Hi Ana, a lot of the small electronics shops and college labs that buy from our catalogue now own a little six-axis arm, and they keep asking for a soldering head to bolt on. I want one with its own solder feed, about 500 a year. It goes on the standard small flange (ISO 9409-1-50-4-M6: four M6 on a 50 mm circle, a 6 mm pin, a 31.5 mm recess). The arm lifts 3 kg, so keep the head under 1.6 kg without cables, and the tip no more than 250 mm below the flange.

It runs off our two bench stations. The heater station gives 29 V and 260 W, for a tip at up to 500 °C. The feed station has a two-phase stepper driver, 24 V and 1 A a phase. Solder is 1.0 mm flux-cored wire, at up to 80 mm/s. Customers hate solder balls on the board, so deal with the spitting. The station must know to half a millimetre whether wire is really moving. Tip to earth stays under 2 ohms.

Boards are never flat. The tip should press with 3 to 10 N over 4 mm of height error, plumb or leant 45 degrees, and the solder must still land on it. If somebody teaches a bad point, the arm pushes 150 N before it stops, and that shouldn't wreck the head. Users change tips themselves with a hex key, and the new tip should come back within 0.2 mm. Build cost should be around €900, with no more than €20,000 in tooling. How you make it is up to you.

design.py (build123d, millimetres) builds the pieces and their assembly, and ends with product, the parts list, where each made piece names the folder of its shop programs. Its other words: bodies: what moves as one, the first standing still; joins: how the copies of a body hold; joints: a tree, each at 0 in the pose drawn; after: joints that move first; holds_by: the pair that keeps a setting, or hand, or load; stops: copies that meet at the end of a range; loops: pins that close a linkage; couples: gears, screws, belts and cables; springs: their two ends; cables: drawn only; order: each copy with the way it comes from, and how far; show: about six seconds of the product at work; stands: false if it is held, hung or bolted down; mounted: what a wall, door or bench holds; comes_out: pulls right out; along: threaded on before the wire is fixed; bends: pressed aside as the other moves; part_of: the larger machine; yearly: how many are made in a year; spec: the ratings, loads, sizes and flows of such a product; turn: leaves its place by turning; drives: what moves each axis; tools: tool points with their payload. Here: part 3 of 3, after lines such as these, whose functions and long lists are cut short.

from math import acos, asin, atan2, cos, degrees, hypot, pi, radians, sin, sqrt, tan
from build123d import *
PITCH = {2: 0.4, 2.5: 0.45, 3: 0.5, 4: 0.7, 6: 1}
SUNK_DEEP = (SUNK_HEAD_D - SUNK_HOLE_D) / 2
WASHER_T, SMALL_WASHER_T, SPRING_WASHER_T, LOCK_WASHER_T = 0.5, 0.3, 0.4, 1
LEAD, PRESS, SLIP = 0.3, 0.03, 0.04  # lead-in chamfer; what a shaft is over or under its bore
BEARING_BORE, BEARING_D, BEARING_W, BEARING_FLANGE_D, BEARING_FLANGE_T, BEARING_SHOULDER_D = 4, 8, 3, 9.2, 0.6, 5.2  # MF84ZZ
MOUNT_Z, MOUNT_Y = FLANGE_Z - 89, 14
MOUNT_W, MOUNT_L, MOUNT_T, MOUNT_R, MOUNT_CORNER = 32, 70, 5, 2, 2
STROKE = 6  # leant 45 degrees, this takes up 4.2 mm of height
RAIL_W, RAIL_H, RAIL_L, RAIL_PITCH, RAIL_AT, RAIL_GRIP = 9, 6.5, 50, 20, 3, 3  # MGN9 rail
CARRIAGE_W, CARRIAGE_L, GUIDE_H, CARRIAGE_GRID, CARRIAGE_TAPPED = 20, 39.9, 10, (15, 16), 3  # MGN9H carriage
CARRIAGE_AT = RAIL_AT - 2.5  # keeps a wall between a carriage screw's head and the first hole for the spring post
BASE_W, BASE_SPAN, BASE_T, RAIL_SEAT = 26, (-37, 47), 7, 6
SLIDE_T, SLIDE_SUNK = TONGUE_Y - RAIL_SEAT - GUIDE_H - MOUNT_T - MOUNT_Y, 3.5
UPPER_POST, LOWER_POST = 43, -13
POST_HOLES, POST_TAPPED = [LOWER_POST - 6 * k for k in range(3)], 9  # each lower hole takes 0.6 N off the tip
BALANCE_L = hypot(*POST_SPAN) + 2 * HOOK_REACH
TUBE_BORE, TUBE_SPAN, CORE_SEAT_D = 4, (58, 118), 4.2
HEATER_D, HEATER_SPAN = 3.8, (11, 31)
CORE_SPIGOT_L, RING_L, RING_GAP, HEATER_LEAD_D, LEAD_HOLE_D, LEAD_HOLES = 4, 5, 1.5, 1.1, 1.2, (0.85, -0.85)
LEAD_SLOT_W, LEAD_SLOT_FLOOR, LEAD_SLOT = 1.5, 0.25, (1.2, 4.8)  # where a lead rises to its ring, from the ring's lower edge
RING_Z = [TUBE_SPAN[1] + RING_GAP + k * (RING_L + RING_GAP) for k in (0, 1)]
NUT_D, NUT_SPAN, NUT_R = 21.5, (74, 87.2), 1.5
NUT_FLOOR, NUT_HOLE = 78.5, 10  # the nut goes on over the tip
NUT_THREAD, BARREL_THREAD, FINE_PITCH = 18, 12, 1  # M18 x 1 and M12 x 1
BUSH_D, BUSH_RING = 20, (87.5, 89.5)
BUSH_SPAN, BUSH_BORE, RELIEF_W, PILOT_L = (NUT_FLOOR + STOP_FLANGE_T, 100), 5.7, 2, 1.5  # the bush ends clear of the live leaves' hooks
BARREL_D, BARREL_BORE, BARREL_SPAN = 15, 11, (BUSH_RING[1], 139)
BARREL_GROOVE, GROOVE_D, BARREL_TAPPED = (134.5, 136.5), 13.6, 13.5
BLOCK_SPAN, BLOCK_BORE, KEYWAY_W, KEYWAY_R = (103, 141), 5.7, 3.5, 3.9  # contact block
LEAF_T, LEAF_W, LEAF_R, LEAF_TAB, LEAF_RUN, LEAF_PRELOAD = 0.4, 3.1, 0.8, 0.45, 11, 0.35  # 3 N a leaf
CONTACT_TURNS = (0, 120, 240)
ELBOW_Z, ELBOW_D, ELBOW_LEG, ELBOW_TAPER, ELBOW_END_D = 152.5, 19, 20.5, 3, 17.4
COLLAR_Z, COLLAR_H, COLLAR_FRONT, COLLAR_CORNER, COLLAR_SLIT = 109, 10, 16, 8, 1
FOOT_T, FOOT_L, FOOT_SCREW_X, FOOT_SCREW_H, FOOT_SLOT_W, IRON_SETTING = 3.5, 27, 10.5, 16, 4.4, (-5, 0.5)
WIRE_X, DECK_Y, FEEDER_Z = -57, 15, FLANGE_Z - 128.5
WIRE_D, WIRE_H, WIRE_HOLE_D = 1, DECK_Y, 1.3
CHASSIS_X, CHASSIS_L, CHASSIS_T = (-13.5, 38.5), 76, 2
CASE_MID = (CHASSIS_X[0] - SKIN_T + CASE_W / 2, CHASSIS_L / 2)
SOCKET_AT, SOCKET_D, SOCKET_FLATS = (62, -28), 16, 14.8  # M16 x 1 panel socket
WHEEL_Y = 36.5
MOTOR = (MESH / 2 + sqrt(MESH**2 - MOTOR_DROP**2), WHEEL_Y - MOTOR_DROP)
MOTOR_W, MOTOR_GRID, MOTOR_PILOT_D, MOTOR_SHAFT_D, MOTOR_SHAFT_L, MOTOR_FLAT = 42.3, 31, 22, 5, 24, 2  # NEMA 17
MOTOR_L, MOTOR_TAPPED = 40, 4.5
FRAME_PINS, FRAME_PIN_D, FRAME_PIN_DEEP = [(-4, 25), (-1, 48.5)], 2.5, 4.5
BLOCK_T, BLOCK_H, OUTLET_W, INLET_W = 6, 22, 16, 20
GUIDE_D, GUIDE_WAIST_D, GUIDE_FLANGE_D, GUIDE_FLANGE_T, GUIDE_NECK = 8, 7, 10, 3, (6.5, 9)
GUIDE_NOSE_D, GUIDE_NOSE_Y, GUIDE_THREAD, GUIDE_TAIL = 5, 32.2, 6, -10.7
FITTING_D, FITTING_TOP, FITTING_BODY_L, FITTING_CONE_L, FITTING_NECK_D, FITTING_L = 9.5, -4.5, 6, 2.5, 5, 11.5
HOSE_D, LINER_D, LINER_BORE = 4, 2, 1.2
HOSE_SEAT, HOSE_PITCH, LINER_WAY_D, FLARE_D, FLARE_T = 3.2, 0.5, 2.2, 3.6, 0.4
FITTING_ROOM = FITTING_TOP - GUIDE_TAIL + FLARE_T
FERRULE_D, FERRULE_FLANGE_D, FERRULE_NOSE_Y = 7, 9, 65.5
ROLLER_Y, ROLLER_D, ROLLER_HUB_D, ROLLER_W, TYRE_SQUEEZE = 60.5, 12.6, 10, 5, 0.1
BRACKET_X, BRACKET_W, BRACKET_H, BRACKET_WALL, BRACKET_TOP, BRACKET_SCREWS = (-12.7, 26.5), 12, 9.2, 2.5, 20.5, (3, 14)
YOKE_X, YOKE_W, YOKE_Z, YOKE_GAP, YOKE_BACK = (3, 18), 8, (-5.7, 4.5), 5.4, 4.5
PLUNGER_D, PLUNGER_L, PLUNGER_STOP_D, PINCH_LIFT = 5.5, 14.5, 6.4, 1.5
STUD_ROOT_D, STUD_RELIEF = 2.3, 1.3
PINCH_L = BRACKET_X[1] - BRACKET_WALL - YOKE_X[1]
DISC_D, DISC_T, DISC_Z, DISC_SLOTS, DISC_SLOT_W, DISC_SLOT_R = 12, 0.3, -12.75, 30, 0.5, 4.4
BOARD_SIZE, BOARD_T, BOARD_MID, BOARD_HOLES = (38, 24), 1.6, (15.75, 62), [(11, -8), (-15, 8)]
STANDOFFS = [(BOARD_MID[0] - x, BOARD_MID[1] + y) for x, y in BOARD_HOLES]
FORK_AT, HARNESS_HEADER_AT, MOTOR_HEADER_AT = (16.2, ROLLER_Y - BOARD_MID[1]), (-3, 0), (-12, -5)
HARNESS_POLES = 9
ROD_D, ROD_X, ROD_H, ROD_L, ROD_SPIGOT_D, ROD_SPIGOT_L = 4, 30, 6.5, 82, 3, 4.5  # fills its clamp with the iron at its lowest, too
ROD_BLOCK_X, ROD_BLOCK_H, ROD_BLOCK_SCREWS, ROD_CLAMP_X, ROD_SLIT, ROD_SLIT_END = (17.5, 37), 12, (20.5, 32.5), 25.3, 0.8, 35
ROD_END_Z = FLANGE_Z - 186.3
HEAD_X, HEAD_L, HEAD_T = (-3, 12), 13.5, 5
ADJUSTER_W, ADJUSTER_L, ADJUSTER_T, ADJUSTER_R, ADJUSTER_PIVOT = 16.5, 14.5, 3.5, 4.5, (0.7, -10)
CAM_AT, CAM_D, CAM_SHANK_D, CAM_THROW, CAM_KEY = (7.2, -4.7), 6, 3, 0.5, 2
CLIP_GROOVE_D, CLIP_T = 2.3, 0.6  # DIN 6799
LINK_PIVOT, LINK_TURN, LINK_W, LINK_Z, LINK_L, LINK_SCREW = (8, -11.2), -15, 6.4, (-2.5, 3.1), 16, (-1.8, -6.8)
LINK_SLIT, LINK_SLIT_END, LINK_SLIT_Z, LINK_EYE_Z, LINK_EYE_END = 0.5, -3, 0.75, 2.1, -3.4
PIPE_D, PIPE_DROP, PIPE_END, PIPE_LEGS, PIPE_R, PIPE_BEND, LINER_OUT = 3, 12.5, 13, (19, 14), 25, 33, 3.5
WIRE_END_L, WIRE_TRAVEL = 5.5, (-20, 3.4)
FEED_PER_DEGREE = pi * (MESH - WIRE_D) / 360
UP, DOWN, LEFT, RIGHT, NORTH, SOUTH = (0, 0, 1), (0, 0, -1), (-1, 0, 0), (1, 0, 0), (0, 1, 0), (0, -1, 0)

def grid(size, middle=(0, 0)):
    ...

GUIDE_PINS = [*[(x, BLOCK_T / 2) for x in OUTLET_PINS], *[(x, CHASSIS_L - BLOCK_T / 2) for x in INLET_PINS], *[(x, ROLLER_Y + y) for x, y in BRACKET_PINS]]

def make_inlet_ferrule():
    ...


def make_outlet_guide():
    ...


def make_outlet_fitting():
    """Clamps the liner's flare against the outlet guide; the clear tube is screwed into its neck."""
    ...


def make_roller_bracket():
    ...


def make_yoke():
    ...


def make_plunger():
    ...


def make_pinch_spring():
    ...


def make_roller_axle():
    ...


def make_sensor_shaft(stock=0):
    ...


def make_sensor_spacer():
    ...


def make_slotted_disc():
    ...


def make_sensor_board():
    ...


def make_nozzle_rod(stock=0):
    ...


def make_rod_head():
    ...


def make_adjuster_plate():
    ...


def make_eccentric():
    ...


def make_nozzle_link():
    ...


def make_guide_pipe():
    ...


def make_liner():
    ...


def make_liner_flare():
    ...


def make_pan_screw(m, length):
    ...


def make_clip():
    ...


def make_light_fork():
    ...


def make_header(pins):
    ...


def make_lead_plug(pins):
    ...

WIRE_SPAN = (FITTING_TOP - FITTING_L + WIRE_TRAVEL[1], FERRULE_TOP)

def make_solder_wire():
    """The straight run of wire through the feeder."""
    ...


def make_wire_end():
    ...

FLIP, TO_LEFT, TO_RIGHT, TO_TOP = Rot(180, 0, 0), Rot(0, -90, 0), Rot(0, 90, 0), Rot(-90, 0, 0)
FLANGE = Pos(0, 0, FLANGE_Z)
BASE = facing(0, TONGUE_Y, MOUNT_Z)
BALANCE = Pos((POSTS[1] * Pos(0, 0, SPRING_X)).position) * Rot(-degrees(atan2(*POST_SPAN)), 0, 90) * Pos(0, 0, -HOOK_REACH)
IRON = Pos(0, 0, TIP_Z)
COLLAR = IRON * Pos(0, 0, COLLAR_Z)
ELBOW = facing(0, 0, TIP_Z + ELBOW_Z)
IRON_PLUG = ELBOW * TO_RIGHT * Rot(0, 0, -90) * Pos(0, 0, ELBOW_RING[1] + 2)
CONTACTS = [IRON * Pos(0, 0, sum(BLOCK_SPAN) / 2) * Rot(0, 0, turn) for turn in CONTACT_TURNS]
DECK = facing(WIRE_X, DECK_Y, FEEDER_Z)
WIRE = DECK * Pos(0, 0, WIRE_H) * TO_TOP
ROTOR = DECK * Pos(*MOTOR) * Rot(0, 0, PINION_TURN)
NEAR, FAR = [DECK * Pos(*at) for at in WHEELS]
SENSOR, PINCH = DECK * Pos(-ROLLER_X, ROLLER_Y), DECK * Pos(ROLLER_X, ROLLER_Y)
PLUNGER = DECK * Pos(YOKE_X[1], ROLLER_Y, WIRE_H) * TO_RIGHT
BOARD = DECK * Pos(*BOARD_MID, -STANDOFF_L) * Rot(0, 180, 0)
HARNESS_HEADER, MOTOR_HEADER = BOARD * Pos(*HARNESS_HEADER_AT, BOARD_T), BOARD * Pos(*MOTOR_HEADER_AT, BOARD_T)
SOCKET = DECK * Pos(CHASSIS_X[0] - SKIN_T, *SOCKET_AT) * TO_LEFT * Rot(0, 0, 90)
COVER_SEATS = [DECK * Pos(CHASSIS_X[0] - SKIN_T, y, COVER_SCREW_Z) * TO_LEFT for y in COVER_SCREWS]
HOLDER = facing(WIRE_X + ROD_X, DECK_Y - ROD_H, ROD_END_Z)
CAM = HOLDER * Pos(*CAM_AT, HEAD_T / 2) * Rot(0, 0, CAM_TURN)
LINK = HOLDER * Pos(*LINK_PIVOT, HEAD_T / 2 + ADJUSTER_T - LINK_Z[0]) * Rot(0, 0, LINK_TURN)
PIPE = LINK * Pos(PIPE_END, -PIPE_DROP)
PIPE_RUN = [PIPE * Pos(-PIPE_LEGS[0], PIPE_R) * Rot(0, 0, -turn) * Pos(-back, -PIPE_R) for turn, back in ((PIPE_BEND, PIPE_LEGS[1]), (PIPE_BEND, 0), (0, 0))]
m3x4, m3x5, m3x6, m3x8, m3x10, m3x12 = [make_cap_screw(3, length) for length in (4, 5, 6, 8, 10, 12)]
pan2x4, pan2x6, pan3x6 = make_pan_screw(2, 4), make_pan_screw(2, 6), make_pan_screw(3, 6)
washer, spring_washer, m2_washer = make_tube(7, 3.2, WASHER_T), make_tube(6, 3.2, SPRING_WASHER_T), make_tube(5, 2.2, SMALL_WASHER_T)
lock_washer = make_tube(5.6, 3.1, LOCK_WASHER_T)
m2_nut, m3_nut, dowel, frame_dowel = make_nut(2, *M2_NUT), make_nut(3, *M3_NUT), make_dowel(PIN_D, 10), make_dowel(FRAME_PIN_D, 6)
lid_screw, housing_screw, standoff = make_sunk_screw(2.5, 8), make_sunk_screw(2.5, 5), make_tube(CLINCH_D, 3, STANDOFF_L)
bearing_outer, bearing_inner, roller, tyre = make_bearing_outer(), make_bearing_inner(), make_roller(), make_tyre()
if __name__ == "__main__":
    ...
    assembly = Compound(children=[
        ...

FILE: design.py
        *[DECK * Pos(x, y, FRAME_PIN_DEEP) * FLIP * frame_dowel for x, y in GUIDE_PINS],  # Guide dowel
        WIRE * make_inlet_ferrule(),  # Inlet ferrule-1
        WIRE * make_outlet_guide(),  # Outlet guide-1
        DECK * Pos(0, CHASSIS_L - BLOCK_T / 2, WIRE_H + (FERRULE_D - SLIP) / 2 + 4) * m3x4,  # Guide lock screw-1
        DECK * Pos(0, BLOCK_T / 2, WIRE_H + GUIDE_WAIST_D / 2 + 4) * m3x4,  # Guide lock screw-2
        WIRE * Pos(0, 0, FITTING_TOP) * make_outlet_fitting(),  # Outlet fitting-1
        DECK * Pos(0, ROLLER_Y) * make_roller_bracket(),  # Roller bracket-1
        *[DECK * Pos(x, ROLLER_Y, -CHASSIS_T) * FLIP * lock_washer for x in BRACKET_SCREWS],  # Lock washer
        *[DECK * Pos(x, ROLLER_Y, -CHASSIS_T - LOCK_WASHER_T) * FLIP * m3x8 for x in BRACKET_SCREWS],  # Bracket screw
        DECK * Pos(0, ROLLER_Y, WIRE_H) * make_yoke(),  # Yoke-1
        PLUNGER * make_plunger(),  # Plunger-1
        PLUNGER * make_pinch_spring(),  # Pinch spring-1
        PINCH * Pos(0, 0, WIRE_H - YOKE_GAP / 2) * make_roller_axle(),  # Roller axle-1
        PINCH * Pos(0, 0, WIRE_H + YOKE_Z[1]) * make_pan_screw(2, 10),  # Axle screw-1
        *[place * Pos(0, 0, WIRE_H - ROLLER_W / 2) * roller for place in (SENSOR, PINCH)],  # Roller
        *[place * Pos(0, 0, WIRE_H - ROLLER_W / 2) * tyre for place in (SENSOR, PINCH)],  # Tyre
        SENSOR * make_sensor_shaft(),  # Sensor shaft-1
        SENSOR * Pos(0, 0, DISC_Z + DISC_T) * make_sensor_spacer(),  # Sensor spacer-1
        SENSOR * Pos(0, 0, DISC_Z) * make_slotted_disc(),  # Slotted disc-1
        SENSOR * Pos(0, 0, WIRE_H + ROLLER_W / 2) * m2_washer,  # Sensor washer-1
        SENSOR * Pos(0, 0, DISC_Z) * FLIP * m2_washer,  # Sensor washer-2
        SENSOR * Pos(0, 0, WIRE_H + ROLLER_W / 2 + SMALL_WASHER_T) * pan2x4,  # Sensor screw-1
        SENSOR * Pos(0, 0, DISC_Z - SMALL_WASHER_T) * FLIP * pan2x4,  # Sensor screw-2
        *[DECK * Pos(x, y) * FLIP * standoff for x, y in STANDOFFS],  # Standoff
        BOARD * make_sensor_board(),  # Sensor board-1
        *[BOARD * Pos(x, y, BOARD_T) * pan3x6 for x, y in BOARD_HOLES],  # Board screw
        BOARD * Pos(*FORK_AT, BOARD_T) * make_light_fork(),  # Light fork-1
        HARNESS_HEADER * make_header(HARNESS_POLES),  # Harness header-1
        HARNESS_HEADER * make_lead_plug(HARNESS_POLES),  # Harness plug-1

        MOTOR_HEADER * make_header(4),  # Phase header-1
        MOTOR_HEADER * make_lead_plug(4),  # Phase plug-1

        DECK * Pos(ROD_CLAMP_X, BLOCK_T / 2, ROD_BLOCK_H) * m3x10,  # Rod clamp screw-1
        HOLDER * TO_TOP * make_nozzle_rod(),  # Nozzle rod-1
        HOLDER * make_rod_head(),  # Rod head-1
        HOLDER * Pos(0, 0, HEAD_T / 2) * make_adjuster_plate(),  # Adjuster plate-1
        HOLDER * Pos(*ADJUSTER_PIVOT, HEAD_T / 2 + ADJUSTER_T + SPRING_WASHER_T) * make_pan_screw(3, 8),  # Adjuster screw-1
        CAM * make_eccentric(),  # Eccentric-1
        CAM * Pos(0, 0, -HEAD_T - CLIP_T - 0.05) * make_clip(),  # Eccentric clip-1
        LINK * make_nozzle_link(),  # Nozzle link-1
        *[LINK * Pos(at) * spring_washer for at in ((0, 0, LINK_EYE_Z), (*LINK_SCREW, LINK_Z[1]))],  # Spring washer
        HOLDER * Pos(*ADJUSTER_PIVOT, HEAD_T / 2 + ADJUSTER_T) * spring_washer,  # Spring washer-3
        LINK * Pos(0, 0, LINK_EYE_Z + SPRING_WASHER_T) * m3x8,  # Link screw-1
        LINK * Pos(*LINK_SCREW, LINK_Z[1] + SPRING_WASHER_T) * m3x6,  # Pipe clamp screw-1
        PIPE * make_guide_pipe(),  # Guide pipe-1
        PIPE * make_liner(),  # Liner-1
        WIRE * make_liner_flare(),  # Liner flare-1
        WIRE * make_solder_wire(),  # Solder wire-1
        PIPE * make_wire_end(),  # Wire end-1
    ])


# ---------------------------------------------------------------- product
def point(frame, x=0, y=0, z=0):
    return list((frame * Pos(x, y, z)).position)


def heading(frame, way):
    return list((frame * Pos(way)).position - frame.position)


def copies(name, count):
    return [f"{name}-{k + 1}" for k in range(count)]


def put(names, way=None, travel=30, **more):
    step = {"put": [names] if isinstance(names, str) else names, **more}
    return {**step, "from": list(way), "travel": travel} if way else step


def thread(male, d, pitch, start, end):
    return {"male": male, "d": d, "pitch": pitch, "from": start, "to": end}


def hinge(name, on, moves, frame, **more):
    return {"name": name, "type": "hinge", "on": on, "moves": moves, "at": point(frame), "axis": heading(frame, UP), **more}


def fed(length):
    return {"feed": length / FEED_PER_DEGREE, "wire end": length}


def cover_screws(angle):
    return dict.fromkeys(COVER_JOINTS, angle)


def bearing(number):
    return [f"Bearing outer-{number}", f"Bearing inner-{number}"]


FRONT, BACK = SOUTH, NORTH
COVER_JOINTS = ("cover screw", "upper cover screw")
ALUMINIUM, STAINLESS, SHEET, BRASS, PPS = "aluminium 6061-T6", "stainless steel 303", "stainless steel 304", "brass C360", "PPS-GF40"
BLACK, BRIGHT, NICKEL = "blackened steel", "stainless steel", "nickel"
MADE = {  # material, finish: pieces
    (ALUMINIUM, "aluminium"): ["Flange adapter", "Slide base", "Slide plate", "Mount plate", "Collar", "Cassette frame", "Cassette lid",
                               "Inlet block", "Outlet block", "Rod block", "Roller bracket"],
    (SHEET, BRIGHT): ["Chassis", "Motor housing", "Slotted disc", "Guide pipe", "Cartridge sleeve", "Cartridge tube", "Pinch spring"],
    ("steel DC01", NICKEL): ["Cover"],
    (STAINLESS, BRIGHT): ["Nose bush", "Wheel shaft", "Plunger", "Roller axle", "Sensor shaft", "Rod head", "Adjuster plate", "Nozzle link"],
    ("stainless steel 420", BRIGHT): ["Nozzle rod"],
    ("steel C45", NICKEL): ["Pinion", "Gear"],
    ("tool steel O1", "steel"): ["Piercing wheel", "Backing wheel"],
    ("spring steel", BLACK): ["Balance spring"],
    ("stainless spring steel 301", BRIGHT): ["Earth wiper"],
    (BRASS, "brass"): ["Inlet ferrule", "Outlet fitting", "Sensor spacer"],
    (BRASS, NICKEL): ["Roller", "Yoke", "Eccentric"],
    ("brass C260", NICKEL): ["Terminal ring"],
    ("phosphor bronze", "gold"): ["Outer contact", "Middle contact"],
    ("copper", "copper"): ["Tip core"],
    ("cold-heading steel C10C", "chrome"): ["Tip"],
    (PPS, "black plastic"): ["Front elbow", "Rear elbow", "Barrel", "Nose nut", "Contact block", "Contact keeper", "Terminal core", "Terminal spacer"],
    ("acetal (POM)", "white plastic"): ["Outlet guide"],
    ("TPU", "#c9c6b4 plastic"): ["Tyre"],
    ("FR4", "green plastic"): ["Sensor board"],
}
STANDARD = {  # designation, finish: pieces
    ("ISO4762 M6x20", BLACK): ["Flange screw"], ("ISO4762 M4x10", BLACK): ["Base screw"], ("ISO4762 M4x8", BLACK): ["Foot screw"],
    ("ISO4762 M3x12", BRIGHT): ["Collar screw"], ("ISO4762 M3x10", BLACK): ["Rod clamp screw"],
    ("ISO4762 M3x8", BRIGHT): ["Rail screw", "Mount screw", "Bracket screw"], ("ISO4762 M3x8", BLACK): ["Link screw"],
    ("ISO4762 M3x6", BRIGHT): ["Carriage screw", "Feeder screw"], ("ISO4762 M3x6", BLACK): ["Pipe clamp screw"],
    ("ISO4762 M3x5", BLACK): ["Cassette screw"], ("ISO4762 M3x4", BLACK): ["Cover screw", "Guide lock screw"],
    ("ISO4762 M2.5x5", BRIGHT): ["Block screw"], ("ISO4762 M2.5x5", BLACK): ["Nose lock screw"],
    ("ISO7045 M3x8", BRIGHT): ["Adjuster screw"], ("ISO7045 M3x6", BRIGHT): ["Motor screw", "Board screw"], ("ISO7045 M3x3", BRIGHT): ["Wiper screw"],
    ("ISO7045 M2x10", BRIGHT): ["Axle screw"], ("ISO7045 M2x6", BRIGHT): ["Elbow screw"], ("ISO7045 M2x4", BRIGHT): ["Sensor screw"],
    ("ISO4026 M3x3", BLACK): ["Pinion screw"],
    ("ISO4032 M3", BLACK): ["Post nut"], ("ISO4032 M2", BRIGHT): ["Elbow nut"],
    ("ISO7089 M3", BRIGHT): ["Washer"], ("ISO7089 M2", BRIGHT): ["Sensor washer"], ("DIN6799 2.3", BRIGHT): ["Eccentric clip"],
    ("ISO2338 6x12", BRIGHT): ["Flange dowel"],
    ("ISO2338 3x10", BRIGHT): ["Base dowel", "Mount dowel"], ("ISO2338 3x6", BRIGHT): ["Feeder dowel"],
    ("ISO2338 2.5x6", BRIGHT): ["Cassette dowel", "Guide dowel"], ("ISO2338 2x6", BRIGHT): ["Index pin"],
    ("STANDOFF M3x8", BRIGHT): ["Standoff"], ("STANDOFF M3x5", BRIGHT): ["Cassette standoff"],
    ("CLINCH M2.5", BRIGHT): ["Housing nut"],
    ("ORING 5.5x1.5", "black rubber"): ["Cartridge seal"],
}
GUIDE_UNIT, MOTOR_UNIT = "miniature linear ball guide MGN9H, rail 50 mm", "stepper motor NEMA 17, 40 mm, 24 V 1 A, 0.4 N m"
BEARING_UNIT = "flanged ball bearing MF84ZZ 4x8x3"
FEEDER_PLUG_UNIT, IRON_PLUG_UNIT = "round cable plug M16, 9 poles, 5 A, with boot", "round push-pull cable plug, 3 poles, 10 A, with boot"
UNITS = {  # designation, material, finish, grams, threads
    "Rail": (GUIDE_UNIT, "stainless steel 420", BRIGHT, 19, []),
    "Carriage": (GUIDE_UNIT, "stainless steel 420", BRIGHT, 26, [thread(False, 3, 0.5, [x, y, GUIDE_H], [x, y, GUIDE_H - CARRIAGE_TAPPED]) for x, y in grid(CARRIAGE_GRID)]),
    "Stop pin": ("hardened dowel pin ISO 8734 4 m6 x 20, C1", "stainless steel 420", BRIGHT, 2, []),
    "Spring post": ("grooved spring anchor M3 x 15", "steel C45", BLACK, 0.8, [thread(True, 3, 0.5, [0, 0, 0], [0, 0, 11])]),
    "Motor stator": (MOTOR_UNIT, "steel", "dark grey paint", 230, [thread(False, 3, 0.5, [x, y, 0], [x, y, -MOTOR_TAPPED]) for x, y in grid((MOTOR_GRID, MOTOR_GRID))]),
    "Motor rotor": (MOTOR_UNIT, "steel", BRIGHT, 70, []),
    "Bearing outer": (BEARING_UNIT, "bearing steel 100Cr6", "steel", 0.45, []),
    "Bearing inner": (BEARING_UNIT, "bearing steel 100Cr6", "steel", 0.2, []),
    **{name: (f"cross-recessed countersunk screw ISO 7046 M2.5 x {length}", SHEET, BRIGHT, 0.3, [thread(True, 2.5, 0.45, [0, 0, -SUNK_DEEP], [0, 0, -length])])
       for name, length in (("Housing screw", 5), ("Lid screw", 8))},
    **{name: ("curved spring washer DIN 137 A M3", SHEET, BRIGHT, 0.06, []) for name in ("Spring washer", "Cover washer")},
    "Lock washer": ("spring lock washer DIN 7980 M3", "stainless spring steel 301", BRIGHT, 0.1, []),
    "Heater": ("ceramic heater 29 V 260 W with series thermocouple type K, 100 mm leads of NiCr and NiAl", "ceramic", "white plastic", 1.3, []),
    "Lead insulator": ("twin-bore mullite insulator 3.8 x 83", "ceramic", "white plastic", 2, []),
    "Iron socket": ("round push-pull receptacle, 3 poles, 10 A", BRASS, NICKEL, 14, []),
    "Iron plug": (IRON_PLUG_UNIT, BRASS, NICKEL, 38, []),
    "Iron boot": (IRON_PLUG_UNIT, "rubber CR", "black rubber", 2, []),
    "Feeder socket": ("round panel receptacle M16, 9 poles, 5 A", BRASS, "chrome", 10,
                      [thread(True, SOCKET_D, 1, [0, 0, 0], [0, 0, -6]), thread(True, SOCKET_D, 1, [0, 0, 1.6], [0, 0, 8])]),
    "Socket nut": ("panel nut M16 x 1, 19 across flats", BRASS, "chrome", 3, [thread(False, SOCKET_D, 1, [0, 0, 0], [0, 0, 3])]),
    "Feeder plug": (FEEDER_PLUG_UNIT, BRASS, "chrome", 26, [thread(False, SOCKET_D, 1, [0, 0, 5], [0, 0, 8])]),
    "Feeder boot": (FEEDER_PLUG_UNIT, "rubber CR", "black rubber", 1, []),
    "Light fork": ("slotted photo-interrupter, two channels 0.8 mm apart, side entry, gap 2 mm, 5 V 10 mA", "PC", "black plastic", 0.2, []),
    "Harness header": ("keyed header JST B9B-PH-K, 2 A", "PA6", "white plastic", 0.4, []),
    "Harness plug": ("keyed crimp housing JST PHR-9, 2 A", "PA6", "white plastic", 0.4, []),
    "Phase header": ("keyed header JST B4B-PH-K, 2 A", "PA6", "white plastic", 0.2, []),
    "Phase plug": ("keyed crimp housing JST PHR-4, 2 A", "PA6", "white plastic", 0.2, []),
    "Liner": ("PTFE tube 2 x 1.2", "PTFE", "white plastic", 0.3, []),
    "Liner flare": ("PTFE tube 2 x 1.2, flared end", "PTFE", "white plastic", 0.03, []),
    "Solder wire": ("flux-cored solder wire 1.0 mm", "tin", "tin", 0.5, []),
    "Wire end": ("flux-cored solder wire 1.0 mm, free end", "tin", "tin", 0.03, []),
}
pieces = {name: {"folder": name.lower().replace(" ", "_"), "material": material, "finish": finish} for (material, finish), names in MADE.items() for name in names}
pieces |= {name: {"bought": bought, "finish": finish} for (bought, finish), names in STANDARD.items() for name in names}
pieces |= {name: dict(zip(("bought", "material", "finish", "grams", "threads"), unit)) for name, unit in UNITS.items()}
for name in ("Outer contact", "Middle contact", "Earth wiper", "Liner"):
    pieces[name]["flexible"] = True
for name in ("Housing nut", "Standoff", "Cassette standoff"):  # the types made for stainless sheet (SP, SO4), harder than the chassis
    pieces[name]["material"] = "hardened stainless steel"
pieces["Flange screw"]["hosted"] = True
pieces["Cartridge seal"]["material"] = "rubber FKM"
pieces["Nose bush"]["threads"] = [thread(True, NUT_THREAD, FINE_PITCH, [0, 0, BUSH_SPAN[0]], [0, 0, BUSH_RING[0] - RELIEF_W]),
                                  thread(True, BARREL_THREAD, FINE_PITCH, [0, 0, BUSH_SPAN[1]], [0, 0, BARREL_SPAN[0] + RELIEF_W])]
pieces["Nose nut"]["threads"] = [thread(False, NUT_THREAD, FINE_PITCH, [0, 0, NUT_SPAN[1]], [0, 0, NUT_FLOOR + 1.5 * FINE_PITCH])]
pieces["Barrel"]["threads"] = [thread(False, BARREL_THREAD, FINE_PITCH, [0, 0, BARREL_SPAN[0]], [0, 0, BARREL_SPAN[0] + BARREL_TAPPED])]
pieces["Outlet guide"]["threads"] = [thread(True, GUIDE_THREAD, 1, [0, 0, GUIDE_TAIL + PILOT_L], [0, 0, FITTING_TOP])]
pieces["Outlet fitting"]["threads"] = [thread(False, GUIDE_THREAD, 1, [0, 0, 0], [0, 0, 1.6 - FITTING_ROOM])]
pieces["Plunger"]["threads"] = [thread(True, 3, 0.5, [0, 0, -YOKE_BACK], [0, 0, -STUD_RELIEF])]
pieces["Slide base"]["threads"] = [thread(False, 3, 0.5, [BASE_W / 2, UPPER_POST, BASE_T / 2], [BASE_W / 2 - 6, UPPER_POST, BASE_T / 2])]
pieces["Slide plate"]["threads"] = [thread(False, 3, 0.5, [MOUNT_W / 2, y, SLIDE_T / 2], [MOUNT_W / 2 - POST_TAPPED, y, SLIDE_T / 2]) for y in POST_HOLES]
pieces["Yoke"]["threads"] = [thread(False, 3, 0.5, [YOKE_X[1], 0, 0], [YOKE_X[1] - YOKE_BACK, 0, 0])]

LEAVES = ["Middle contact-1", "Outer contact-1", "Outer contact-2"]
CLINCHED = [*copies("Standoff", 2), *copies("Cassette standoff", 2), *copies("Housing nut", 2)]
LEAF_TAIL = (KEYWAY_R + LEAF_R, 0, (BLOCK_SPAN[1] - BLOCK_SPAN[0]) / 2 + LEAF_R + LEAF_T)
CUPS = [ELBOW * TO_RIGHT * Rot(0, 0, turn - 90) * Pos(3.5, 0, 10) for turn in CONTACT_TURNS]
DOWELLED = [seat for seat in ("Outlet block-1", "Inlet block-1", "Roller bracket-1") for _ in range(2)]
SPINDLE_LIFT = BEARING_W - BEARING_FLANGE_T + 0.3
NUT_OFF, CARTRIDGE_OUT = 54 * 360 / FINE_PITCH, 52
HARNESS_LOOP = [((16, 73, -31), (1, 0, -0.2)), ((23, 73, -33), (1, 0, -0.3)), ((33, 63, -38.5), (0, -1, -0.3)), ((23, 53, -41.5), LEFT),
                ((10, 53, -41.5), LEFT), ((0.5, 62.5, -41.5), NORTH), ((10, 71.5, -39.5), (1, -0.1, 0.3))]  # behind the board

product = {
    "name": "Robotic soldering head with piercing wire feeder",
    "yearly": 500,
    "part_of": "six-axis collaborative robot arm",
    "stands": False,
    "mounted": ["Flange adapter-1"],
    "pieces": pieces,
    "bodies": {
        "adapter": ["Flange adapter-1"],
        "carrier": ["Carriage-1", "Slide plate-1", *copies("Carriage screw", 4), "Stop pin-1", "Spring post-2", "Post nut-2",
                    *copies("Feeder dowel", 2), *copies("Feeder screw", 2), "Mount plate-1", *copies("Mount dowel", 2), *copies("Mount screw", 2), *copies("Foot screw", 2),
                    "Chassis-1", "Motor housing-1", *copies("Housing screw", 2), "Feeder socket-1", "Socket nut-1", "Feeder plug-1", "Feeder boot-1",
                    "Motor stator-1", *copies("Washer", 4), *copies("Motor screw", 2), "Earth wiper-1", "Wiper screw-1",
                    "Cassette frame-1", *copies("Cassette dowel", 2), *copies("Cassette screw", 2), "Cassette lid-1", *copies("Lid screw", 2),
                    *copies("Bearing outer", 6), "Inlet block-1", "Outlet block-1", "Rod block-1", *copies("Block screw", 5), "Rod clamp screw-1",
                    "Inlet ferrule-1", "Outlet guide-1", *copies("Guide lock screw", 2), "Outlet fitting-1", "Liner flare-1", *copies("Guide dowel", 6),
                    "Roller bracket-1", *copies("Lock washer", 2), *copies("Bracket screw", 2), "Pinch spring-1", *CLINCHED, "Sensor board-1", *copies("Board screw", 2),
                    "Light fork-1", "Harness header-1", "Harness plug-1", "Phase header-1", "Phase plug-1"],
        "rotor": ["Motor rotor-1", "Pinion-1", "Pinion screw-1"],
        "piercing wheel": ["Wheel shaft-1", "Gear-1", "Piercing wheel-1", "Bearing inner-1", "Bearing inner-2"],
        "backing wheel": ["Wheel shaft-2", "Gear-2", "Backing wheel-1", "Bearing inner-3", "Bearing inner-4"],
        "sensing roller": ["Sensor shaft-1", "Roller-1", "Tyre-1", "Sensor spacer-1", "Slotted disc-1", *copies("Sensor washer", 2),
                           *copies("Sensor screw", 2), "Bearing inner-5", "Bearing inner-6"],
        "yoke": ["Yoke-1", "Plunger-1", "Roller axle-1", "Axle screw-1"],
        "pinch roller": ["Roller-2", "Tyre-2"],
        "wire": ["Solder wire-1"],
        "wire end": ["Wire end-1"],
        "cover": ["Cover-1"],
        "cover screw": ["Cover screw-1", "Cover washer-1"],
        "upper cover screw": ["Cover screw-2", "Cover washer-2"],
        "collar": ["Collar-1", "Collar screw-1"],
        "iron": ["Barrel-1", "Nose bush-1", "Index pin-1", "Cartridge seal-1", "Contact block-1", *LEAVES, "Front elbow-1", "Rear elbow-1",
                 *copies("Elbow screw", 3), *copies("Elbow nut", 3), "Iron socket-1", "Iron plug-1", "Iron boot-1", *copies("Contact keeper", 2)],
        "nose nut": ["Nose nut-1", "Nose lock screw-1"],
        "cartridge": ["Tip-1", "Tip core-1", "Heater-1", "Lead insulator-1", "Cartridge sleeve-1", "Cartridge tube-1", "Terminal core-1",
                      *copies("Terminal ring", 2), "Terminal spacer-1"],
        "rod": ["Nozzle rod-1", "Rod head-1", "Adjuster screw-1", "Spring washer-3"],
        "eccentric": ["Eccentric-1", "Eccentric clip-1"],
        "adjuster": ["Adjuster plate-1", "Link screw-1", "Spring washer-1"],
        "nozzle": ["Nozzle link-1", "Pipe clamp screw-1", "Spring washer-2", "Guide pipe-1", "Liner-1"],
    },
    "joins": [
        ["Flange dowel-1", "Flange adapter-1", "press"], ["Stop pin-1", "Slide plate-1", "press"],
        *[[pin, seat, "press"] for name, seat in (("Base dowel", "Slide base-1"), ("Mount dowel", "Slide plate-1"), ("Feeder dowel", "Slide plate-1"),
                                                  ("Cassette dowel", "Cassette frame-1")) for pin in copies(name, 2)],
        *[[pin, seat, "press"] for pin, seat in zip(copies("Guide dowel", 6), DOWELLED)], ["Index pin-1", "Nose bush-1", "press"],
        *[[part, "Chassis-1", "press"] for part in CLINCHED],  # self-clinching, of hardened stainless steel: the sheet flows into their groove
        # the cassette's outer rings are shut in by their flanges, so that lid and spindles lift out; the sensor's lie in retaining compound
        *[[f"Bearing outer-{k}", "Roller bracket-1", "glue"] for k in (5, 6)],
        *[[ring, seat, "press"] for ring, seat in zip(copies("Bearing inner", 6), ["Wheel shaft-1"] * 2 + ["Wheel shaft-2"] * 2 + ["Sensor shaft-1"] * 2)],
        ["Gear-1", "Wheel shaft-1", "press"], ["Piercing wheel-1", "Wheel shaft-1", "press"],
        ["Gear-2", "Wheel shaft-2", "press"], ["Backing wheel-1", "Wheel shaft-2", "press"],
        ["Tyre-1", "Roller-1", "press"], ["Tyre-2", "Roller-2", "press"],  # stretched over a knurl
        *[[part, "Sensor board-1", "solder"] for part in ("Light fork-1", "Harness header-1", "Phase header-1")],
        ["Harness plug-1", "Harness header-1", "press"], ["Phase plug-1", "Phase header-1", "press"],  # friction locks
        ["Iron plug-1", "Iron socket-1", "snap"],
        # silver-copper eutectic, 780 C, in one firing; a jig holds the stem straight and the chisel in line with an index hole
        ["Tip-1", "Tip core-1", "braze"], ["Tip core-1", "Cartridge sleeve-1", "braze"], ["Cartridge sleeve-1", "Cartridge tube-1", "braze"],
        ["Heater-1", "Tip core-1", "glue"], ["Lead insulator-1", "Tip core-1", "glue"],  # ceramic cement, 1000 C
        *[[part, "Terminal core-1", "glue"] for part in ("Cartridge tube-1", *copies("Terminal ring", 2))],  # epoxy
        *[[keeper, "Contact block-1", "glue"] for keeper in copies("Contact keeper", 2)],
        ["Cartridge seal-1", "Nose bush-1", "press"],  # squeezed 17% on the cartridge, and shut in by its groove
        ["Nozzle rod-1", "Rod head-1", "press"], ["Nozzle link-1", "Guide pipe-1", "clamp"],
        ["Liner-1", "Guide pipe-1", "rests"],  # it lies free in the pipe, and is held by its flare in the outlet fitting
    ],
    "joints": [
        {"name": "height slide", "type": "slide", "on": "adapter", "moves": "carrier", "at": point(BASE, 0, CARRIAGE_AT, RAIL_SEAT + RAIL_H / 2),
         "axis": UP, "range": [0, STROKE]},
        hinge("feed", "carrier", "piercing wheel", NEAR),
        hinge("motor", "carrier", "rotor", ROTOR),
        hinge("backing wheel", "carrier", "backing wheel", FAR),
        hinge("sensing roller", "carrier", "sensing roller", SENSOR),
        {"name": "pinch", "type": "slide", "on": "carrier", "moves": "yoke", "at": point(PLUNGER), "axis": RIGHT, "range": [0, PINCH_LIFT]},
        hinge("pinch roller", "yoke", "pinch roller", PINCH * Pos(0, 0, WIRE_H)),
        # the wire is endless and melts away at the tip, up to 99.9 mm a dose; its two straight runs are slides that end there
        {"name": "wire", "type": "slide", "on": "carrier", "moves": "wire", "at": point(WIRE, 0, 0, WHEEL_Y), "axis": DOWN,
         "range": [WIRE_SPAN[0] - WIRE_SPAN[1], WIRE_TRAVEL[1]], "comes_out": True},
        {"name": "wire end", "type": "slide", "on": "nozzle", "moves": "wire end", "at": point(PIPE), "axis": heading(PIPE, RIGHT), "range": WIRE_TRAVEL,
         "comes_out": True, "holds_by": "load"},
        {"name": "iron height", "type": "slide", "on": "carrier", "moves": "collar", "at": point(COLLAR, 0, MOUNT_Y), "axis": UP, "range": IRON_SETTING,
         "holds_by": ["Foot screw-1", "Collar-1"]},
        {"name": "iron", "type": "turn-slide", "on": "collar", "moves": "iron", "at": point(COLLAR, z=COLLAR_H / 2), "axis": UP, "holds_by": ["Collar-1", "Barrel-1"],
         "range": {"slide": [COLLAR_Z + COLLAR_H + ELBOW_LEG - ELBOW_Z, COLLAR_Z - BARREL_SPAN[0]], "turn": [-55, 10]}},
        # the nut, hand-tight at about 400 N, clamps the cartridge's flange on the bush; its screw presses the flange too, and jams the thread
        {"name": "nose nut", "type": "screw", "on": "iron", "moves": "nose nut", "at": point(IRON, z=BUSH_SPAN[0]), "axis": DOWN,
         "pitch": FINE_PITCH, "range": [0, NUT_OFF], "comes_out": True},
        # with the nut off, the seal's grip keeps the cartridge from dropping
        {"name": "cartridge", "type": "slide", "on": "iron", "moves": "cartridge", "at": point(IRON, z=sum(BUSH_SPAN) / 2), "axis": DOWN,
         "range": [0, CARTRIDGE_OUT], "comes_out": True, "after": {"nose nut": NUT_OFF}, "holds_by": ["Cartridge seal-1", "Cartridge tube-1"]},
        # the rod has no stops: it pulls out downward, and rises and turns as far as the clear tube lets it
        {"name": "nozzle rod", "type": "turn-slide", "on": "carrier", "moves": "rod", "at": point(DECK, ROD_X, BLOCK_T / 2, ROD_H), "axis": UP,
         "range": {"slide": [FEEDER_Z - ROD_END_Z - ROD_L, 20], "turn": [-20, 20]}, "comes_out": True, "holds_by": ["Rod block-1", "Nozzle rod-1"]},
        hinge("eccentric", "rod", "eccentric", CAM),
        hinge("fine aim", "rod", "adjuster", HOLDER * Pos(*ADJUSTER_PIVOT, HEAD_T / 2), holds_by=["Rod head-1", "Adjuster plate-1"]),
        hinge("nozzle aim", "adjuster", "nozzle", LINK, range=[-12, 11], holds_by=["Nozzle link-1", "Adjuster plate-1"]),
        *[{"name": name, "type": "screw", "on": "carrier", "moves": name, "at": point(seat), "axis": LEFT, "pitch": PITCH[3], "range": [0, 3100],
           "comes_out": True} for name, seat in zip(COVER_JOINTS, COVER_SEATS)],
        {"name": "cover", "type": "slide", "on": "carrier", "moves": "cover", "at": point(DECK, *CASE_MID), "axis": FRONT, "range": [0, 60],
         "comes_out": True, "after": cover_screws(360), "holds_by": ["Cover washer-1", "Cover-1"]},
    ],
    "stops": [
        *[{"joint": "height slide", "at": at, "between": ["Stop pin-1", "Slide base-1"]} for at in (0, STROKE)],
        *[{"joint": "iron height", "at": at, "between": ["Collar-1", "Foot screw-1"]} for at in IRON_SETTING],
        {"joint": "cartridge", "at": 0, "between": ["Cartridge tube-1", "Nose bush-1"]},
        {"joint": "nose nut", "at": 0, "between": ["Nose nut-1", "Cartridge tube-1"]},
        {"joint": "pinch", "at": 0, "between": ["Tyre-2", "Solder wire-1"]},
        {"joint": "pinch", "at": PINCH_LIFT, "between": ["Plunger-1", "Roller bracket-1"]},
    ],
    "loops": [{"type": "slot", "between": ["adjuster", "eccentric"], "at": point(CAM, CAM_THROW, 0, ADJUSTER_T / 2), "axis": FRONT, "along": heading(CAM, RIGHT)}],
    "couples": [
        {"follows": "motor", "drive": "feed", "ratio": -1, "between": ["Pinion-1", "Gear-1"]},
        {"follows": "backing wheel", "drive": "feed", "ratio": -1, "between": ["Gear-2", "Gear-1"]},
        {"follows": "wire", "drive": "backing wheel", "ratio": -FEED_PER_DEGREE, "between": ["Solder wire-1", "Backing wheel-1"], "friction": True},
        {"follows": "sensing roller", "drive": "wire", "ratio": -360 / (pi * ROLLER_D), "between": ["Tyre-1", "Solder wire-1"], "friction": True},
        {"follows": "pinch roller", "drive": "wire", "ratio": 360 / (pi * ROLLER_D), "between": ["Tyre-2", "Solder wire-1"], "friction": True},
    ],
    "bends": [["Outer contact-1", "Terminal ring-2"], ["Middle contact-1", "Terminal ring-1"], ["Outer contact-2", "Cartridge tube-1"]],
    "springs": [
        {"copy": "Balance spring-1", "from": ["carrier", point(BALANCE)], "to": ["adapter", point(BALANCE, z=BALANCE_L)]},
        {"copy": "Pinch spring-1", "from": ["yoke", point(PLUNGER)], "to": ["carrier", point(PLUNGER, z=PINCH_L)]},
    ],
    "drives": [{"joint": "feed", "by": ["Motor stator-1", "Motor rotor-1"], "rated": 0.3, "peak": 0.4, "speed": round(99.9 / FEED_PER_DEGREE), "brake": False}],
    "tools": [{"on": "Tip-1", "at": point(IRON), "payload_kg": 0}],
    # Rails, all from the two bench stations, which hold the fuses and which the cell's stop button cuts; the head has no brake, fan or button.
    #   29 V, 9 A, heater station: iron cable, 10 A plug and socket, two 1.25 mm2 leads, leaf contacts, terminal rings, heater.
    #     The thermocouple lies in series and is read between power pulses: winding and first lead are NiCr, the return is NiAl, and they
    #     meet at the heater's nose. Both alloys run up to the rings, so the cold junctions lie in the handle: 12.6 mV for a tip at 350 C.
    #     The third lead earths cartridge tube, sleeve and tip.
    #   24 V, 1 A a phase and half at rest, chopper driver in the feed station: feeder cable, socket poles 1 to 4, harness, board, phase lead, motor.
    #   5 V, 15 mA, feed station: poles 5 and 8, harness, board, light fork. Its two channels return on poles 6 and 7 to the station's up-down counter.
    #   Earth: pole 9, harness, board screw, chassis, earth wiper, motor shaft.
    "cables": [
        {"d": 5, "finish": "black rubber", "through": [  # feeder cable: only the first loop of its 5 m
            ["carrier", point(SOCKET, z=28), LEFT], ["carrier", point(SOCKET, z=48), LEFT], ["carrier", point(SOCKET, 27, 0, 70), UP],
            ["adapter", point(FLANGE, -140, 43, 0), (0.15, 0, 1)], ["adapter", point(FLANGE, -130, 43, 32), (0.35, 0, 1)]]},
        {"d": 5.5, "finish": "black rubber", "through": [  # iron cable: only the first loop of its 5 m
            ["iron", point(IRON_PLUG, z=39), RIGHT], ["iron", point(IRON_PLUG, z=63), RIGHT], ["iron", point(IRON_PLUG, -20, 13, 78), (-0.15, 0.55, 0.8)],
            ["adapter", point(FLANGE, 85, 34, -14), (-0.55, 0.3, 0.78)], ["adapter", point(FLANGE, 46, 52, 38), (-0.58, 0.2, 0.78)]]},
        {"d": HOSE_D, "finish": "clear", "through": [  # clear tube 4 x 2.7, stretched over the pipe and drawn without its bore
            ["carrier", point(WIRE, z=FITTING_TOP - FITTING_L + HOSE_SEAT), DOWN], ["carrier", point(WIRE, z=FITTING_TOP - FITTING_L - 18), DOWN],
            *[["nozzle", point(place), heading(place, RIGHT)] for place in PIPE_RUN]]},
        {"d": LINER_D, "finish": "white plastic", "through": [  # flare, this run and the end in the pipe are one liner
            ["carrier", point(WIRE, z=FITTING_TOP - FITTING_L), DOWN], ["carrier", point(WIRE, z=FITTING_TOP - FITTING_L - 18), DOWN],
            ["nozzle", point(PIPE_RUN[0]), heading(PIPE_RUN[0], RIGHT)]]},
        {"d": WIRE_D, "finish": "tin", "through": [  # solder wire on its way through the bend
            ["wire", point(WIRE, z=WIRE_SPAN[0]), DOWN], ["carrier", point(WIRE, z=FITTING_TOP - FITTING_L - 18), DOWN],
            *[["nozzle", point(place), heading(place, RIGHT)] for place in PIPE_RUN], ["wire end", point(PIPE, LINER_OUT - WIRE_END_L), heading(PIPE, RIGHT)]]},
        {"d": 3, "finish": "grey plastic", "through": [  # harness, nine cores, 135 long: it is plugged in while the housing stands 60 off
            ["carrier", point(SOCKET, z=-10), RIGHT], *[["carrier", point(DECK, *at), heading(DECK, way)] for at, way in HARNESS_LOOP],
            ["carrier", point(HARNESS_HEADER, z=8), FRONT]]},
        {"d": 2.2, "finish": "grey plastic", "through": [  # phase lead, four cores
            ["carrier", point(DECK, BOARD_MID[0] - MOTOR_HEADER_AT[0], MOTOR[1] + MOTOR_W / 2, 5 - MOTOR_L - CHASSIS_T), UP],
            ["carrier", point(MOTOR_HEADER, z=18), FRONT], ["carrier", point(MOTOR_HEADER, z=8), FRONT]]},
        *[{"d": 2.1, "finish": colour, "through": [["iron", point(leaf, *LEAF_TAIL), UP], ["iron", point(cup), RIGHT]]}  # socket leads
          for leaf, cup, colour in zip(CONTACTS, CUPS, ("red plastic", "white plastic", "green plastic"))],
        # the heater's own bare leads, NiCr and NiAl of 0.95 mm2 (0.1 ohm together); each rises in its slot and is laser-welded to its ring's upper edge
        *[{"d": HEATER_LEAD_D, "finish": NICKEL, "through": [
            ["cartridge", point(IRON, 0, y, HEATER_SPAN[1]), UP], ["cartridge", point(IRON, 0, y, z + LEAD_SLOT[0]), UP],
            ["cartridge", point(IRON, 0, side * (TUBE_BORE - HEATER_LEAD_D) / 2, z + RING_L), UP]]} for y, z, side in zip(LEAD_HOLES, RING_Z, (1, -1))],
    ],
    # Screws go in with thread locker, but for those that make a setting or hold cover, cassette, guides, feeder, iron and head, which are opened in use.
    # The nose bush is locked in the barrel likewise.
    "order": [
        *[{"group": name, "steps": [put(f"Wheel shaft-{k}"), put(f"Gear-{k}", BACK), put(wheel, FRONT), put(bearing(2 * k - 1), BACK), put(bearing(2 * k), FRONT)]}
          for k, name, wheel in ((1, "piercing spindle", "Piercing wheel-1"), (2, "backing spindle", "Backing wheel-1"))],
        # the second spindle comes along the frame's channel with its gear under the backing wheel, meshes, and sinks into its seat
        {"group": "cassette", "steps": [
            put("Cassette frame-1"), put(copies("Cassette dowel", 2), BACK), put("@backing spindle", FRONT),
            put("@piercing spindle", path=[[0, -SPINDLE_LIFT, 0], [30, 0, 0]]),
            put("Cassette lid-1", FRONT), put(copies("Lid screw", 2), FRONT)]},
        *[{"group": f"roller {k}", "steps": [put(f"Roller-{k}"), put(f"Tyre-{k}", FRONT)]} for k in (1, 2)],
        {"group": "yoke", "steps": [
            put("@roller 2"), put("Roller axle-1", FRONT), put("Yoke-1", RIGHT), put("Axle screw-1", FRONT), put("Plunger-1", RIGHT), put("Pinch spring-1", RIGHT)]},
        {"group": "sensor spindle", "steps": [put("Sensor shaft-1"), put(bearing(5), BACK)]},
        {"group": "rollers", "steps": [
            put("Roller bracket-1"), put(["Guide dowel-5", "Guide dowel-6"], BACK), put("@yoke", LEFT, 50), put("@sensor spindle", FRONT, 40), put(bearing(6), BACK),
            put("@roller 1", FRONT), put("Sensor washer-1", FRONT), put("Sensor screw-1", FRONT)]},
        {"group": "board", "steps": [put("Sensor board-1"), put(["Light fork-1", "Harness header-1", "Phase header-1"], BACK)]},
        {"group": "housing", "steps": [put("Motor housing-1"), put("Feeder socket-1", LEFT), put("Socket nut-1", path=[[15, 0, 0], [0, -50, 0]])]},
        {"group": "slide plate", "steps": [put("Slide plate-1"), put(["Stop pin-1", *copies("Mount dowel", 2)], FRONT), put(copies("Feeder dowel", 2), LEFT)]},
        *[{"group": name, "steps": [put(part), put([f"Guide dowel-{k}", f"Guide dowel-{k + 1}"], BACK)]}
          for k, name, part in ((1, "outlet", "Outlet block-1"), (3, "inlet", "Inlet block-1"))],
        {"group": "feeder", "steps": [
            put("Chassis-1"), put(copies("Standoff", 2), FRONT), put(copies("Cassette standoff", 2), BACK),
            put(copies("Housing nut", 2), path=[[5, 0, 0], [0, 30, 0]]),
            put("@inlet", FRONT), put("@outlet", FRONT), put("Rod block-1", FRONT),
            put(copies("Block screw", 5), BACK), put("@rollers", FRONT, 40), put(copies("Lock washer", 2), BACK), put(copies("Bracket screw", 2), BACK),
            put("Sensor spacer-1", BACK), put("Slotted disc-1", BACK), put("Sensor washer-2", BACK), put("Sensor screw-2", BACK),
            put("@board", path=[[0, 0, 35]]), put(copies("Board screw", 2), BACK),
            put(["Motor stator-1", "Motor rotor-1"], BACK, 50), put(copies("Washer", 3), FRONT), put(copies("Motor screw", 2), FRONT),
            put("Earth wiper-1", FRONT), put("Washer-4", FRONT), put("Wiper screw-1", FRONT), put("Pinion-1", FRONT), put("Pinion screw-1", heading(ROTOR, RIGHT)),
            put("@cassette", FRONT), put(copies("Cassette screw", 2), FRONT), put("Inlet ferrule-1", UP), put("Outlet guide-1", DOWN, 40),
            put(copies("Guide lock screw", 2), FRONT), put("Liner flare-1", DOWN), put("Outlet fitting-1", DOWN), put(["Harness plug-1", "Phase plug-1"], BACK),
            put("@housing", BACK, 60), put(copies("Housing screw", 2), LEFT)]},
        {"group": "brazed tip", "steps": [put("Tip-1"), put("Tip core-1", UP), put("Cartridge sleeve-1", UP), put("Cartridge tube-1", UP)]},
        {"group": "bush", "steps": [put("Nose bush-1"), put("Index pin-1", DOWN), put("Cartridge seal-1", DOWN)]},

        {"group": "cartridge", "steps": [
            put("@brazed tip"), put("Heater-1", UP, 120), put("Lead insulator-1", UP, 100), put("Terminal core-1", UP),
            put("Terminal ring-1", UP), put("Terminal spacer-1", UP), put("Terminal ring-2", UP)]},
        {"group": "contacts", "steps": [
            put("Contact block-1"), *[put(leaf, path=[heading(place, (-1.2, 0, 0)), [0, 0, -45]]) for leaf, place in zip(LEAVES, CONTACTS)],
            put("Contact keeper-1", DOWN), put("Contact keeper-2", UP)]},
        {"group": "iron", "steps": [
            put("Mount plate-1"), put("Collar-1", FRONT), put(copies("Foot screw", 2), FRONT),
            {"group": "handle", "steps": [
                put("Barrel-1"), put("@contacts", UP), put("Rear elbow-1", BACK), put("Iron socket-1", FRONT), put("Front elbow-1", FRONT),
                put(copies("Elbow screw", 3), FRONT), put(copies("Elbow nut", 3), BACK)]},
            put("@handle", UP, 80), put("Collar screw-1", RIGHT), put("@bush", DOWN), put("@cartridge", DOWN, 80),
            put("Nose nut-1", DOWN, 100), put("Nose lock screw-1", DOWN)]},
        {"group": "nozzle", "steps": [
            put("Rod head-1"), put("Nozzle rod-1", UP), put("Eccentric-1", FRONT), put("Eccentric clip-1", heading(CAM, LEFT)),
            put("Adjuster plate-1", FRONT), put("Spring washer-3", FRONT), put("Adjuster screw-1", FRONT), put("Nozzle link-1", FRONT), put(copies("Spring washer", 2), FRONT),
            put("Link screw-1", FRONT), put("Guide pipe-1", heading(PIPE, LEFT)), put("Pipe clamp screw-1", FRONT), put("Liner-1", in_place="threaded")]},
        {"group": "head", "steps": [
            put("Slide base-1"), put(copies("Base dowel", 2), BACK), put("Rail-1", FRONT), put(copies("Rail screw", 3), FRONT), put("Carriage-1", DOWN, 70),
            put("@slide plate", FRONT), put(copies("Carriage screw", 4), FRONT), put("@feeder", LEFT), put(copies("Feeder screw", 2), RIGHT, 50),
            put("@iron", FRONT, 60), put(copies("Mount screw", 2), FRONT, 50),
            put(copies("Spring post", 2), RIGHT), put(copies("Post nut", 2), RIGHT), put("Balance spring-1", RIGHT),
            put("@nozzle", DOWN, 110), put("Rod clamp screw-1", FRONT), put("Solder wire-1", in_place="threaded"), put("Wire end-1", in_place="threaded"),
            put("Cover-1", FRONT, 50), put(copies("Cover washer", 2), LEFT), put(copies("Cover screw", 2), LEFT)]},
        # the adapter is bolted to the arm alone; the finished head goes on and off its two dowels by four screws from behind
        put("Flange adapter-1"), put("Flange dowel-1", UP), put(copies("Flange screw", 4), DOWN, 100),
        put("@head", FRONT, 100), put(copies("Base screw", 4), BACK),
        put(["Feeder plug-1", "Feeder boot-1"], LEFT), put(["Iron plug-1", "Iron boot-1"], RIGHT),
    ],
    "show": [
        {"move": {**cover_screws(360), "nozzle aim": -10, "nozzle rod.turn": -15, "iron.turn": -30}, "seconds": 0.5},
        {"move": {**fed(WIRE_TRAVEL[0]), "cover": 60, "nozzle aim": 0, "nozzle rod.turn": 0, "iron.turn": 0}, "seconds": 1},  # iron and nozzle are set
        {"move": fed(0), "seconds": 1, "steady": True},  # the wire is run up to the nozzle
        {"move": {"cover": 0}, "seconds": 0.6},
        *2 * [{"move": {**cover_screws(0), "height slide": STROKE - 1}, "seconds": 0.5},  # the tip is pressed on a joint
              {"move": fed(WIRE_TRAVEL[1] - 0.1), "seconds": 0.6, "steady": True},  # solder runs to the tip
              {"move": {**fed(0), "height slide": 0}, "seconds": 0.5}],  # the wire returns and the tip lifts off
    ],
    "spec": {"grams": 1400, "volts": 29, "watts": 260, "hot": {"Heater-1": 500}, "mates": [["Flange adapter-1", "PCD 50"]],
             "loads": [{"on": "Tip-1", "newtons": 150, "way": UP, "at": point(IRON)}]},  # the arm's force limit, if it runs the tip onto the work
}
